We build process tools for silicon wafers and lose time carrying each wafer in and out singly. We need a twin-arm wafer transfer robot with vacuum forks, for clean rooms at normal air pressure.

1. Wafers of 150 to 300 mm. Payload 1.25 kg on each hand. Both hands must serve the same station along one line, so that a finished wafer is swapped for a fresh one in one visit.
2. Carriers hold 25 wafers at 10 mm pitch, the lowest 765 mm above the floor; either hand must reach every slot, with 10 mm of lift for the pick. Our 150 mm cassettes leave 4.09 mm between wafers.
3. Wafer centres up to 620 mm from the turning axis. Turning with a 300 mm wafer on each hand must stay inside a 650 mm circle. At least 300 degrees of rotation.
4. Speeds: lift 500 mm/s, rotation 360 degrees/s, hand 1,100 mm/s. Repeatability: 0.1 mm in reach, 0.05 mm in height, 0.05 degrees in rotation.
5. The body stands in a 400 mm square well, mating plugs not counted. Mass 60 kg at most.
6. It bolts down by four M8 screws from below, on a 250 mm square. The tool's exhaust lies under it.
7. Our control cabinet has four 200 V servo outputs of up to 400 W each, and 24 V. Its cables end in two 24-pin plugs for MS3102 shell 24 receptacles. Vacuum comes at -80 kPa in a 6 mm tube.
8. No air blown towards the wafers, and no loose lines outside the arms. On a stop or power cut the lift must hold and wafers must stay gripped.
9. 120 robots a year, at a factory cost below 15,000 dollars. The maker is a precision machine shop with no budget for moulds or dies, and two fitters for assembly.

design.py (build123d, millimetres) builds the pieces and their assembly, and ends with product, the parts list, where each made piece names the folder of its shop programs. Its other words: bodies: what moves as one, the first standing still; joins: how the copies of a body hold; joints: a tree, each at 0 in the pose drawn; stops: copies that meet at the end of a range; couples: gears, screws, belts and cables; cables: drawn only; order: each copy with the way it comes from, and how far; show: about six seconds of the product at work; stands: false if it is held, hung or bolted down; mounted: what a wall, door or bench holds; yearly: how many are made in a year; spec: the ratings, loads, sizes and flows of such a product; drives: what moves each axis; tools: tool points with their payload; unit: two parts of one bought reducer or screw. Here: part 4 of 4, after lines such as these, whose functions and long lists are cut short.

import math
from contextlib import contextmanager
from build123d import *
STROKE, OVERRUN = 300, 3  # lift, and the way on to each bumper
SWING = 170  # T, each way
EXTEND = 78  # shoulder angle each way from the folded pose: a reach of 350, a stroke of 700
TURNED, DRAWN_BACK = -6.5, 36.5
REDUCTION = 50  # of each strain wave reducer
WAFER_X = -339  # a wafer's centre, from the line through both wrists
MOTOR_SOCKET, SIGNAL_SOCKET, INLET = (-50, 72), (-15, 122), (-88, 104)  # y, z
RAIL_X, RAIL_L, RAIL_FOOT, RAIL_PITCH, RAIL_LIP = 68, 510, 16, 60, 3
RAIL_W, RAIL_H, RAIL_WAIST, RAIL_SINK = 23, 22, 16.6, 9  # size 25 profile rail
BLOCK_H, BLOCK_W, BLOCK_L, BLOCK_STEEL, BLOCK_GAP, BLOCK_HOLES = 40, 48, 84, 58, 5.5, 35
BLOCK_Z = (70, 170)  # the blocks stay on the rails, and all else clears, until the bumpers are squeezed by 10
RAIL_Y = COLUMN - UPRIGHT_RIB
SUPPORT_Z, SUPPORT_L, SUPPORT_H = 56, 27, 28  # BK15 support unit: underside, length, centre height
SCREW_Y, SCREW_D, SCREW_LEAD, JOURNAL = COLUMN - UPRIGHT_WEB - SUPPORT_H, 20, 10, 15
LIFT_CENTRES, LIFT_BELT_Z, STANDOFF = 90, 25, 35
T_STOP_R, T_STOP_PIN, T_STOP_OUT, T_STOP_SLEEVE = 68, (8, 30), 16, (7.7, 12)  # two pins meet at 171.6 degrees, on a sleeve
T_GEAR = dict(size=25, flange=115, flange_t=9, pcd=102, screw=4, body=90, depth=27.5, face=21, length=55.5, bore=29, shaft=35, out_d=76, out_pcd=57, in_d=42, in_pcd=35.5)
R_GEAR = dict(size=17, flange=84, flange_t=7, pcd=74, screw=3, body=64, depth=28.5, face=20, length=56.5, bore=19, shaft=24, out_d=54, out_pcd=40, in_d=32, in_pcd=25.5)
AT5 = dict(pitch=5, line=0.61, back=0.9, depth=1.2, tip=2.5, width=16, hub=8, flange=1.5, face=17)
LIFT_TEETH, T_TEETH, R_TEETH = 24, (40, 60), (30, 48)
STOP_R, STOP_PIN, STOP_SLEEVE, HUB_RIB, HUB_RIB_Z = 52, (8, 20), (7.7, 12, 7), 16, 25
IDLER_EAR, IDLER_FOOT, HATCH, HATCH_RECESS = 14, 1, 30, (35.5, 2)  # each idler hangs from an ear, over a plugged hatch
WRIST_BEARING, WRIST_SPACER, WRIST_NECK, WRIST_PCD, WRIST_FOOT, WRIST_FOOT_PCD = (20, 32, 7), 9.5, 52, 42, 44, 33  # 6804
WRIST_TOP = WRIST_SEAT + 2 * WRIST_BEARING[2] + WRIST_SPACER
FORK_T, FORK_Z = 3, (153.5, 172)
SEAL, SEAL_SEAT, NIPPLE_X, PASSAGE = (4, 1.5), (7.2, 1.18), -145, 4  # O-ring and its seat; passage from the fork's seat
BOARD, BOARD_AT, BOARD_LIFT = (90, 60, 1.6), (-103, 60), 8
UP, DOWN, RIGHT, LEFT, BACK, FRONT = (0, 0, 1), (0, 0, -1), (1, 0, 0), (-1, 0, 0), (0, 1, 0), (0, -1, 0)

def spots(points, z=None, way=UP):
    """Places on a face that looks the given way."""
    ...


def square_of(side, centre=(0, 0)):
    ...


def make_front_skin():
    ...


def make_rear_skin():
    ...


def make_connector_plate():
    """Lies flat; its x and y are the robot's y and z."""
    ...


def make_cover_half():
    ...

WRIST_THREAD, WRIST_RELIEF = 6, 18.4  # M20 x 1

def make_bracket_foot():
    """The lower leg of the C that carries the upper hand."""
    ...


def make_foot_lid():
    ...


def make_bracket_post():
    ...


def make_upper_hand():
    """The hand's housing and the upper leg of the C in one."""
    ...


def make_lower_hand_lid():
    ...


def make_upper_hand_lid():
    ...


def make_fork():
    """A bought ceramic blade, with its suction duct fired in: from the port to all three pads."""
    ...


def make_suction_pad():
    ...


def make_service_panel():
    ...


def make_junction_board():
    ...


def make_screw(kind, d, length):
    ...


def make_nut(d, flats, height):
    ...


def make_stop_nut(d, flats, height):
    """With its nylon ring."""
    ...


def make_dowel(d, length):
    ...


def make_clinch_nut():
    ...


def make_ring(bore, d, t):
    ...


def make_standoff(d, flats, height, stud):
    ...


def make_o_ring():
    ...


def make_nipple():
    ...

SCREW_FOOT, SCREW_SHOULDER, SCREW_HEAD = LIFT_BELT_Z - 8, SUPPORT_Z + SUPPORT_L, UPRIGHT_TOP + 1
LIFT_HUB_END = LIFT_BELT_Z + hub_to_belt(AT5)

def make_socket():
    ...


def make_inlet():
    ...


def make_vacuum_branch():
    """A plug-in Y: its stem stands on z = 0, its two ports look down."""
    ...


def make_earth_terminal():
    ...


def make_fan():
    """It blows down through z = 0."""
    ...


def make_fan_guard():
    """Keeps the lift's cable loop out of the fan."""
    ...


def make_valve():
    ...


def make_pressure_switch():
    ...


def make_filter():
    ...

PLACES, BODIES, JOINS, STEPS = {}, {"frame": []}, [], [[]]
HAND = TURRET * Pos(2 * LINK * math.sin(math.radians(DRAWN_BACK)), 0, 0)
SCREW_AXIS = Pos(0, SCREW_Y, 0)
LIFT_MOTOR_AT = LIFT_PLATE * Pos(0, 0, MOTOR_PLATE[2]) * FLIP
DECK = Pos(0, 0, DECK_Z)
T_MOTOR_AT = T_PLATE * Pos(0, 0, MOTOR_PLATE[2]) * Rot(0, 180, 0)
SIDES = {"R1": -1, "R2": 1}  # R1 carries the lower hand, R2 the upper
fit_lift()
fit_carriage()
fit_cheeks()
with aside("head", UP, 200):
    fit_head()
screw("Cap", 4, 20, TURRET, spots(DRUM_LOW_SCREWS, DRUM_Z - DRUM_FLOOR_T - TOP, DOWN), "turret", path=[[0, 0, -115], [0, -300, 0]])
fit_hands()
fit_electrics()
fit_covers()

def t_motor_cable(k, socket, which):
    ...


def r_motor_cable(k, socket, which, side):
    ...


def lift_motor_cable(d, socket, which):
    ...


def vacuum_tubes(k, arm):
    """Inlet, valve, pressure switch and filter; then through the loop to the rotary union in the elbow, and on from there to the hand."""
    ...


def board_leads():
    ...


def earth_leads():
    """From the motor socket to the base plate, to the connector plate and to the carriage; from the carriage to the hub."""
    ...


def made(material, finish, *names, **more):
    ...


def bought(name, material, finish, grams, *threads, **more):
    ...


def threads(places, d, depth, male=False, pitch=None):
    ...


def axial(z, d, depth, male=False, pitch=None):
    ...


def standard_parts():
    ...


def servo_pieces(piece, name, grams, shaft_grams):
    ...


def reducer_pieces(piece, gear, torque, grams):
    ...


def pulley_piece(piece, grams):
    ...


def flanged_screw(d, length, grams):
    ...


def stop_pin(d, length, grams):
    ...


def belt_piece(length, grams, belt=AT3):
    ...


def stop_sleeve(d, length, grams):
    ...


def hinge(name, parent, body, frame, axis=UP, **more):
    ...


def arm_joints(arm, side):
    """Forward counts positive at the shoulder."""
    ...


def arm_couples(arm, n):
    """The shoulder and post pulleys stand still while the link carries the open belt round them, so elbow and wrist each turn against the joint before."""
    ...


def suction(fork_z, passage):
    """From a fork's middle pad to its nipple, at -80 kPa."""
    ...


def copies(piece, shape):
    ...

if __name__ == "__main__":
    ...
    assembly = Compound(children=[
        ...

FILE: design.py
        *copies("Hose nipple", make_nipple()),  # Hose nipple
        *copies("Port seal", make_o_ring()),  # Port seal
        *copies("Fork", make_fork()),  # Fork
        *copies("Suction pad", make_suction_pad()),  # Suction pad
        *copies("Lower hand lid", make_lower_hand_lid()),  # Lower hand lid
        *copies("Upper hand", make_upper_hand()),  # Upper hand
        *copies("Upper hand lid", make_upper_hand_lid()),  # Upper hand lid
        *copies("Bracket post", make_bracket_post()),  # Bracket post
        *copies("Bracket foot", make_bracket_foot()),  # Bracket foot
        *copies("Foot lid", make_foot_lid()),  # Foot lid
        *copies("Service panel", make_service_panel()),  # Service panel
        *copies("Board standoff", make_standoff(3, 5.5, BOARD_LIFT, 6)),  # Board standoff
        *copies("Junction board", make_junction_board()),  # Junction board
        *copies("Vacuum valve", make_valve()),  # Vacuum valve
        *copies("Pressure switch", make_pressure_switch()),  # Pressure switch
        *copies("Vacuum filter", make_filter()),  # Vacuum filter
        *copies("Serrated washer", make_ring(4.3, 8, 0.5)),  # Serrated washer
        *copies("Earth terminal", make_earth_terminal()),  # Earth terminal
        *copies("Rear skin", make_rear_skin()),  # Rear skin
        *copies("Clinch nut", make_clinch_nut()),  # Clinch nut
        *copies("Front skin", make_front_skin()),  # Front skin
        *copies("Connector plate", make_connector_plate()),  # Connector plate
        *copies("Motor socket", make_socket()),  # Motor socket
        *copies("Stop nut M3", make_stop_nut(3, 5.5, 4)),  # Stop nut M3
        *copies("Signal socket", make_socket()),  # Signal socket
        *copies("Stop nut M4", make_stop_nut(4, 7, 5)),  # Stop nut M4
        *copies("Vacuum inlet", make_inlet()),  # Vacuum inlet
        *copies("Inlet nut", make_nut(14, 17, 3)),  # Inlet nut
        *copies("Vacuum branch", make_vacuum_branch()),  # Vacuum branch
        *copies("Fan", make_fan()),  # Fan
        *copies("Fan guard", make_fan_guard()),  # Fan guard
        *copies("Lock nut M10", make_nut(10, 16, 8.4)),  # Lock nut M10
        *copies("Cover half", make_cover_half()),  # Cover half
        *copies("Button screw M3x6", make_screw("Button screw", 3, 6)),  # Button screw M3x6
        *copies("Button screw M3x8", make_screw("Button screw", 3, 8)),  # Button screw M3x8
        *copies("Button screw M3x10", make_screw("Button screw", 3, 10)),  # Button screw M3x10
        *copies("Button screw M3x30", make_screw("Button screw", 3, 30)),  # Button screw M3x30
        *copies("Button screw M4x8", make_screw("Button screw", 4, 8)),  # Button screw M4x8
        *copies("Button screw M4x10", make_screw("Button screw", 4, 10)),  # Button screw M4x10
        *copies("Button screw M4x12", make_screw("Button screw", 4, 12)),  # Button screw M4x12
        *copies("Button screw M4x35", make_screw("Button screw", 4, 35)),  # Button screw M4x35
        *copies("Button screw M5x50", make_screw("Button screw", 5, 50)),  # Button screw M5x50
        *copies("Cap screw M3x6", make_screw("Cap screw", 3, 6)),  # Cap screw M3x6
        *copies("Cap screw M3x10", make_screw("Cap screw", 3, 10)),  # Cap screw M3x10
        *copies("Cap screw M3x14", make_screw("Cap screw", 3, 14)),  # Cap screw M3x14
        *copies("Cap screw M3x16", make_screw("Cap screw", 3, 16)),  # Cap screw M3x16
        *copies("Cap screw M3x20", make_screw("Cap screw", 3, 20)),  # Cap screw M3x20
        *copies("Cap screw M3x25", make_screw("Cap screw", 3, 25)),  # Cap screw M3x25
        *copies("Cap screw M3x35", make_screw("Cap screw", 3, 35)),  # Cap screw M3x35
        *copies("Cap screw M4x10", make_screw("Cap screw", 4, 10)),  # Cap screw M4x10
        *copies("Cap screw M4x12", make_screw("Cap screw", 4, 12)),  # Cap screw M4x12
        *copies("Cap screw M4x14", make_screw("Cap screw", 4, 14)),  # Cap screw M4x14
        *copies("Cap screw M4x18", make_screw("Cap screw", 4, 18)),  # Cap screw M4x18
        *copies("Cap screw M4x20", make_screw("Cap screw", 4, 20)),  # Cap screw M4x20
        *copies("Cap screw M4x55", make_screw("Cap screw", 4, 55)),  # Cap screw M4x55
        *copies("Cap screw M5x12", make_screw("Cap screw", 5, 12)),  # Cap screw M5x12
        *copies("Cap screw M5x18", make_screw("Cap screw", 5, 18)),  # Cap screw M5x18
        *copies("Cap screw M6x18", make_screw("Cap screw", 6, 18)),  # Cap screw M6x18
        *copies("Cap screw M6x20", make_screw("Cap screw", 6, 20)),  # Cap screw M6x20
        *copies("Cap screw M6x25", make_screw("Cap screw", 6, 25)),  # Cap screw M6x25
        *copies("Cap screw M6x40", make_screw("Cap screw", 6, 40)),  # Cap screw M6x40
        *copies("Cap screw M8x20", make_screw("Cap screw", 8, 20)),  # Cap screw M8x20
        *copies("Cap screw M10x40", make_screw("Cap screw", 10, 40)),  # Cap screw M10x40
        *copies("Countersunk screw M3x8", make_screw("Countersunk screw", 3, 8)),  # Countersunk screw M3x8
        *copies("Countersunk screw M3x10", make_screw("Countersunk screw", 3, 10)),  # Countersunk screw M3x10
        *copies("Countersunk screw M4x12", make_screw("Countersunk screw", 4, 12)),  # Countersunk screw M4x12
        *copies("Countersunk screw M4x16", make_screw("Countersunk screw", 4, 16)),  # Countersunk screw M4x16
        *copies("Countersunk screw M5x20", make_screw("Countersunk screw", 5, 20)),  # Countersunk screw M5x20
        *copies("Dowel 3x8", make_dowel(3, 8)),  # Dowel 3x8
        *copies("Dowel 4x16", make_dowel(4, 16)),  # Dowel 4x16
        *copies("Dowel 5x16", make_dowel(5, 16)),  # Dowel 5x16
        *copies("Flanged screw M3x5", make_screw("Flanged screw", 3, 5)),  # Flanged screw M3x5
        *copies("Flanged screw M5x12", make_screw("Flanged screw", 5, 12)),  # Flanged screw M5x12
        *copies("Set screw M3x4", make_screw("Set screw", 3, 4)),  # Set screw M3x4
        *copies("Set screw M4x5", make_screw("Set screw", 4, 5)),  # Set screw M4x5
        *copies("Set screw M5x5", make_screw("Set screw", 5, 5)),  # Set screw M5x5
    ])

RAIL_NAME = f"profile rail and carriage 25, standard, {RAIL_L} long, 26.5 kN"
SCREW_NAME = f"ball screw and nut {SCREW_D} x {SCREW_LEAD}, thread {SCREW_HEAD - SCREW_SHOULDER} long, 15.2 kN"
SUPPORT_NAME = "fixed-side support unit BK15, with a pair of angular contact bearings"
ELBOW_BEARING_NAME = "thin section ball bearing 6806-2RS, 30 x 42 x 7"
OUT, IN = DRAWN_BACK + EXTEND, 0

product = {
    "name": "Twin-arm wafer transfer robot",
    "yearly": 120,

    "pieces": {
        **made("aluminium 6061-T6", "anodised aluminium",
               "Base plate", "Skin bar", "Upright", "Cheek", "Cheek spacer", "Head plate", "Nut block", "Motor plate", "Back plate", "Side wall", "Deck", "Drum floor", "Drum", "T liner", "Liner bracket", "R liner",
               "Top plate", "Hub", "Hub floor", "R motor plate", "Lower link", "Lower lid", "Bridge", "Upper link", "Upper lid", "Elbow clamp",
               "Wrist plate", "Wrist lid", "Bracket foot", "Foot lid", "Bracket post", "Lower hand", "Lower hand lid", "Upper hand", "Upper hand lid"),
        **made("aluminium 6061-T6", "anodised aluminium", "T pulley", "R pulley", "Shoulder pulley", "Elbow pulley", "Post pulley", "Wrist pulley",
               "Elbow spacer", "Wrist spacer", "Elbow inner spacer", "Wrist inner spacer"),
        **made("aluminium 5052-H32", "anodised aluminium", "Front skin", "Rear skin", "Cover half", "Seam strip", "Service panel"),
        **made("stainless steel 304", "stainless steel", "Connector plate", "Limit flag", "Pulley flange", "Belt flange"),
        **made("stainless steel 303", "stainless steel", "Elbow post", "Idler eccentric"),
        **made("stainless steel 303", "stainless steel", "Wrist post", threads=axial(WRIST_TOP + WRIST_THREAD, WRIST_BEARING[0], WRIST_THREAD, True, 1)),
        **made("PA12", "white plastic", "Cable spool", "Cable tray"),
        **made("PEEK, static dissipative", "black plastic", "Suction pad"),
        **made("acetal (POM)", "white plastic", "Cable comb", "Elbow liner"),
        **made("FR4", "green plastic", "Junction board"),
        **standard_parts(), **flanged_screw(3, 5, 0.5), **flanged_screw(5, 12, 2.8),
        "Fork": bought("vacuum wafer blade, sintered silicon carbide, static dissipative, 244 long, three ports, inner duct", "silicon carbide ceramic", "#3c3d42 ceramic", 96),
        "Guide rail": bought(RAIL_NAME, "bearing steel", "ground steel", 1640),
        "Guide block": bought(RAIL_NAME, "bearing steel", "ground steel", 510, threads(spots(square_of(BLOCK_HOLES), BLOCK_H), 6, 8)),
        "Ball screw": bought(SCREW_NAME, "bearing steel", "bright steel", 1125, axial(SUPPORT_Z + 1, JOURNAL, SUPPORT_Z + 1 - LIFT_HUB_END, True, 1)),
        "Ball nut": bought(SCREW_NAME, "bearing steel", "grey steel", 338),
        "Support unit housing": bought(SUPPORT_NAME, "steel", "blackened steel", 510),
        "Support unit inner rings": bought(SUPPORT_NAME, "bearing steel", "bright steel", 50),
        "Screw lock nut": bought("bearing lock nut M15 x 1", "steel", "blackened steel", 18, axial(8, JOURNAL, 8, pitch=1)),
        "Wrist lock nut": bought("thin bearing lock nut M20 x 1", "stainless steel 304", "stainless steel", 11, axial(5, WRIST_BEARING[0], 5, pitch=1)),
        "Circlip": bought("retaining ring for a 15 mm shaft, DIN 471", "spring steel", "blackened steel", 0.7),
        "Screw bearing inner ring": {"bought": "BEARING 6002"}, "Screw bearing outer ring": {"bought": "BEARING 6002"},
        "Wrist bearing inner ring": {"bought": "BEARING 6804"}, "Wrist bearing outer ring": {"bought": "BEARING 6804"},
        "Elbow bearing inner ring": bought(ELBOW_BEARING_NAME, "bearing steel", "bright steel", 9), "Elbow bearing outer ring": bought(ELBOW_BEARING_NAME, "bearing steel", "bright steel", 16),
        "Idler bearing": {"bought": "BEARING 6801"},
        "Clinch nut": {"bought": "CLINCH M3"},
        "Port seal": {"bought": "ORING 4x1.5", "material": "rubber FKM"},
        **servo_pieces("Lift motor", "AC servo motor 400 W 200 V, 1.27 N m, 3000 rpm, 60 mm flange, 24 V brake, batteryless multi-turn absolute encoder, 17 bit", 1530, 170),
        **servo_pieces("T motor", "AC servo motor 200 W 200 V, 0.64 N m, 3000 rpm (6000 at most), 60 mm flange, batteryless multi-turn absolute encoder, 17 bit", 730, 120),
        **servo_pieces("R motor", "AC servo motor 100 W 200 V, 0.32 N m, 3000 rpm, 40 mm flange, batteryless multi-turn absolute encoder, 17 bit", 436, 34),
        **reducer_pieces("T reducer", T_GEAR, 39, (1428, 420, 200)),
        **reducer_pieces("R reducer", R_GEAR, 16, (680, 200, 120)),
        **pulley_piece("Screw pulley", 59), **pulley_piece("Lift motor pulley", 56), **pulley_piece("T motor pulley", 42), **pulley_piece("R motor pulley", 25),
        "Lift belt": belt_piece(300, 16, AT5), "T belt": belt_piece(390, 9), "R belt": belt_piece(285, 7), "Lower belt": belt_piece(645, 15), "Upper belt": belt_piece(543, 12),
        "Lift bumper": bought("polyurethane buffer 20 x 25, one stud M6 x 8", "rubber", "black rubber", 15, axial(0, 6, 8, True)),
        "T stop pin": stop_pin(*T_STOP_PIN, 12), "R stop pin": stop_pin(*STOP_PIN, 8),
        "T stop sleeve": stop_sleeve(T_STOP_SLEEVE[1], T_STOP_OUT, 1.2), "R stop sleeve": stop_sleeve(*STOP_SLEEVE[1:], 0.5),
        "Hatch plug": bought(f"push-in blanking plug for a {HATCH} mm hole, flat head 35", "rubber EPDM", "black rubber", 3),
        "Rotary union": bought("in-line rotary union for vacuum, ball bearing, 4 mm push-in ports, 13 across", "brass", "nickel", 16),
        "Motor standoff": bought(f"steel pillar M5 x {STANDOFF}, male and female", "steel", "zinc steel", 15, axial(0, 5, 8, True), axial(STANDOFF, 5, 10)),
        "Board standoff": bought(f"brass pillar M3 x {BOARD_LIFT}, male and female", "brass", "brass", 1.7, axial(0, 3, 6, True), axial(BOARD_LIFT, 3, 6)),
        "Handle": bought("bow handle on two screwed feet, polished stainless steel", "stainless steel 304", "chrome", 150),
        "Limit sensor": bought("flat inductive proximity switch 24 V, NPN, 4 mm range", "PBT", "black plastic", 12),
        "Motor socket": bought("circular box receptacle MS3102, shell 24, 24 pins, 13 A, 500 V", "aluminium", "nickel", 70),
        "Signal socket": bought("circular box receptacle MS3102, shell 24, 24 pins, 13 A, 500 V, keyed W", "aluminium", "nickel", 70),
        "Serrated washer": bought("serrated lock washer for M4, DIN 6798", "stainless steel 304", "stainless steel", 0.2),
        "Earth terminal": bought("bare crimp ring terminal M4, 1.5 mm2", "copper", "tin", 1),
        "Fan": bought("ball bearing fan 24 V 14 W, 120 mm square, 25 deep, 75 l/s", "PBT", "black plastic", 260),
        "Fan guard": bought("wire finger guard for a 120 mm fan", "steel", "nickel", 40),
        "Vacuum inlet": bought("push-in bulkhead union, 6 mm tube, M14 x 1", "brass", "nickel", 26, axial(0, 14, 14, True, 1)),
        "Inlet nut": bought("panel nut M14 x 1", "brass", "nickel", 3, axial(3, 14, 3, pitch=1)),
        "Vacuum branch": bought("push-in plug-in Y, 6 mm stem to two 4 mm tubes", "PBT", "white plastic", 4),
        "Vacuum valve": bought("3/2 solenoid valve for vacuum, normally open, 24 V 1 W, 4 mm push-in ports", "aluminium", "light grey plastic", 45),
        "Pressure switch": bought("digital vacuum switch with readout, 0 to -101 kPa, 24 V, NPN, 4 mm push-in ports", "PBT", "dark grey plastic", 43),
        "Vacuum filter": bought("in-line vacuum filter, 5 micron, 4 mm push-in ports", "PC", "white plastic", 15),
        "Hose nipple": bought("barbed nipple for 4 x 2.5 tube, plain 2.5 mm stem", "stainless steel 303", "stainless steel", 0.5),
    },
    "bodies": BODIES,
    "joins": JOINS,
    "joints": [
        {"name": "Z", "type": "slide", "on": "frame", "moves": "carriage", "at": [0, RAIL_Y - RAIL_H, sum(BLOCK_Z) / 2], "axis": UP, "range": [-OVERRUN, STROKE + OVERRUN]},  # bumper to bumper
        hinge("lift screw", "frame", "lift screw", SCREW_AXIS * Pos(0, 0, SUPPORT_Z)),
        hinge("lift rotor", "frame", "lift rotor", LIFT_MOTOR_AT),
        hinge("T", "carriage", "turret", DECK, range=[-SWING - TURNED, SWING - TURNED]),
        hinge("T input", "carriage", "T input", DECK),
        hinge("T rotor", "carriage", "T rotor", T_MOTOR_AT),
        *arm_joints("R1", SIDES["R1"]), *arm_joints("R2", SIDES["R2"]),
    ],
    "stops": [{"joint": "Z", "at": -OVERRUN, "between": ["Back plate-1", "Lift bumper-1"]}, {"joint": "Z", "at": STROKE + OVERRUN, "between": ["Nut block-1", "Lift bumper-3"]}],
    "couples": [
        {"follows": "lift screw", "drive": "Z", "ratio": -360 / SCREW_LEAD, "between": ["Ball screw-1", "Ball nut-1"], "unit": True},
        {"follows": "lift rotor", "drive": "lift screw", "between": ["Lift motor pulley-1", "Screw pulley-1"], "belt": "Lift belt-1"},
        {"follows": "T input", "drive": "T", "ratio": -REDUCTION, "between": ["T reducer input-1", "T reducer output-1"], "unit": True},
        {"follows": "T rotor", "drive": "T input", "between": ["T motor pulley-1", "T pulley-1"], "belt": "T belt-1", "ratio": T_TEETH[1] / T_TEETH[0]},
        *arm_couples("R1", 1), *arm_couples("R2", 2),
    ],
    "drives": [
        {"joint": "Z", "by": ["Lift motor-1", "Lift motor shaft-1"], "rated": 710, "peak": 2100, "speed": 500, "brake": True},  # 1.27 N m on a lead of 10, at 90%
        {"joint": "T", "by": ["T motor-1", "T motor shaft-1"], "rated": 33, "peak": 98, "speed": 360},  # 0.64 N m x 75, at 70%
        *[{"joint": arm, "by": [f"R motor-{n}", f"R motor shaft-{n}"], "rated": 16, "peak": 34, "speed": 210} for n, arm in enumerate(SIDES, 1)],  # the amplifier holds it to the reducer's ratings
    ],
    "tools": [{"on": f"Fork-{n}", "at": [round(v, 1) for v in (HAND * Pos(WAFER_X, 0, z + FORK_T)).position], "payload_kg": 1.25} for n, z in enumerate(FORK_Z, 1)],
    # The controller stands in a cabinet of its own, on 200 to 230 V, 5 A. It feeds two sockets:
    # Motor socket, 13 A a pin: 200 V three-phase from four servo amplifiers, which trip on overload, each by its own 4 x 0.5 mm2 cable:
    #   lift 2.6 A (7.8 peak), T 1.5 A (4.6), R1 and R2 1.1 A (3.3) each; the lift's brake, 24 V 0.36 A from the brake relay, by two more cores of its cable;
    #   protective earth, by green leads, each to its own screw: base plate, connector plate, carriage, and from there the hub; each motor's cable earths that motor.
    #   The screwed faces of frame, carriage, covers, hub, links, bridges, arm pulleys and hands, and the bearing seats in those pulleys, are masked in anodising,
    #   so that the bond reaches the handles, the static-dissipative forks and, through their pads, the wafers.
    # Signal socket: 5 V 0.15 A and a serial pair for each encoder, by its own cable; each counts its turns without a battery, so no axis needs homing;
    #   24 V 1 A, two outputs and four inputs, by the controller lead to the junction board.
    # Junction board, fused at 1.5 A: a transistor for each vacuum valve (42 mA); the fan (0.58 A), which draws more than the 49 l/s that the sinking cover displaces;
    #   both pressure switches and both limit sensors (25 mA each), whose outputs go on to the controller.
    # The emergency stop, door and enabling contacts act on the cabinet's safety relay: it cuts the amplifiers, which then short each motor through its braking resistors,
    #   and drops the lift's brake; the 24 V stays, so a wafer stays held.
    "cables": [
        lift_motor_cable(6, MOTOR_SOCKET, 0), lift_motor_cable(4, SIGNAL_SOCKET, 1),
        t_motor_cable(2, MOTOR_SOCKET, 0), t_motor_cable(5, SIGNAL_SOCKET, 1),
        r_motor_cable(3, MOTOR_SOCKET, 0, SIDES["R1"]), r_motor_cable(6, SIGNAL_SOCKET, 1, SIDES["R1"]),
        r_motor_cable(4, MOTOR_SOCKET, 0, SIDES["R2"]), r_motor_cable(7, SIGNAL_SOCKET, 1, SIDES["R2"]),
        *board_leads(), *earth_leads(), *vacuum_tubes(0, "R1"), *vacuum_tubes(1, "R2"),
    ],
    "order": STEPS[0],  # screws and lock nuts of the drives and arms are set with a low-outgassing thread locker
    "show": [
        {"move": {"Z": 180, "T": 50}, "seconds": 1},
        {"move": {"R1": OUT}, "seconds": 0.8}, {"move": {"Z": 190}, "seconds": 0.3}, {"move": {"R1": IN}, "seconds": 0.8},
        {"move": {"R2": OUT, "Z": 172}, "seconds": 0.8}, {"move": {"Z": 162}, "seconds": 0.3}, {"move": {"R2": IN}, "seconds": 0.8},
        {"move": {"Z": 20, "T": -120}, "seconds": 1.2}, {"move": {"Z": 0, "T": 0}, "seconds": 0.8},
    ],
    "stands": False,
    "mounted": ["Base plate-1"],
    "spec": {
        "grams": 48000,
        "mates": [["Base plate-1", "holes 250"]],
        "flows": [suction(FORK_Z[0], FORK_Z[0] - PASSAGE), suction(FORK_Z[1], FORK_Z[1] + FORK_T + PASSAGE)],
    },
}
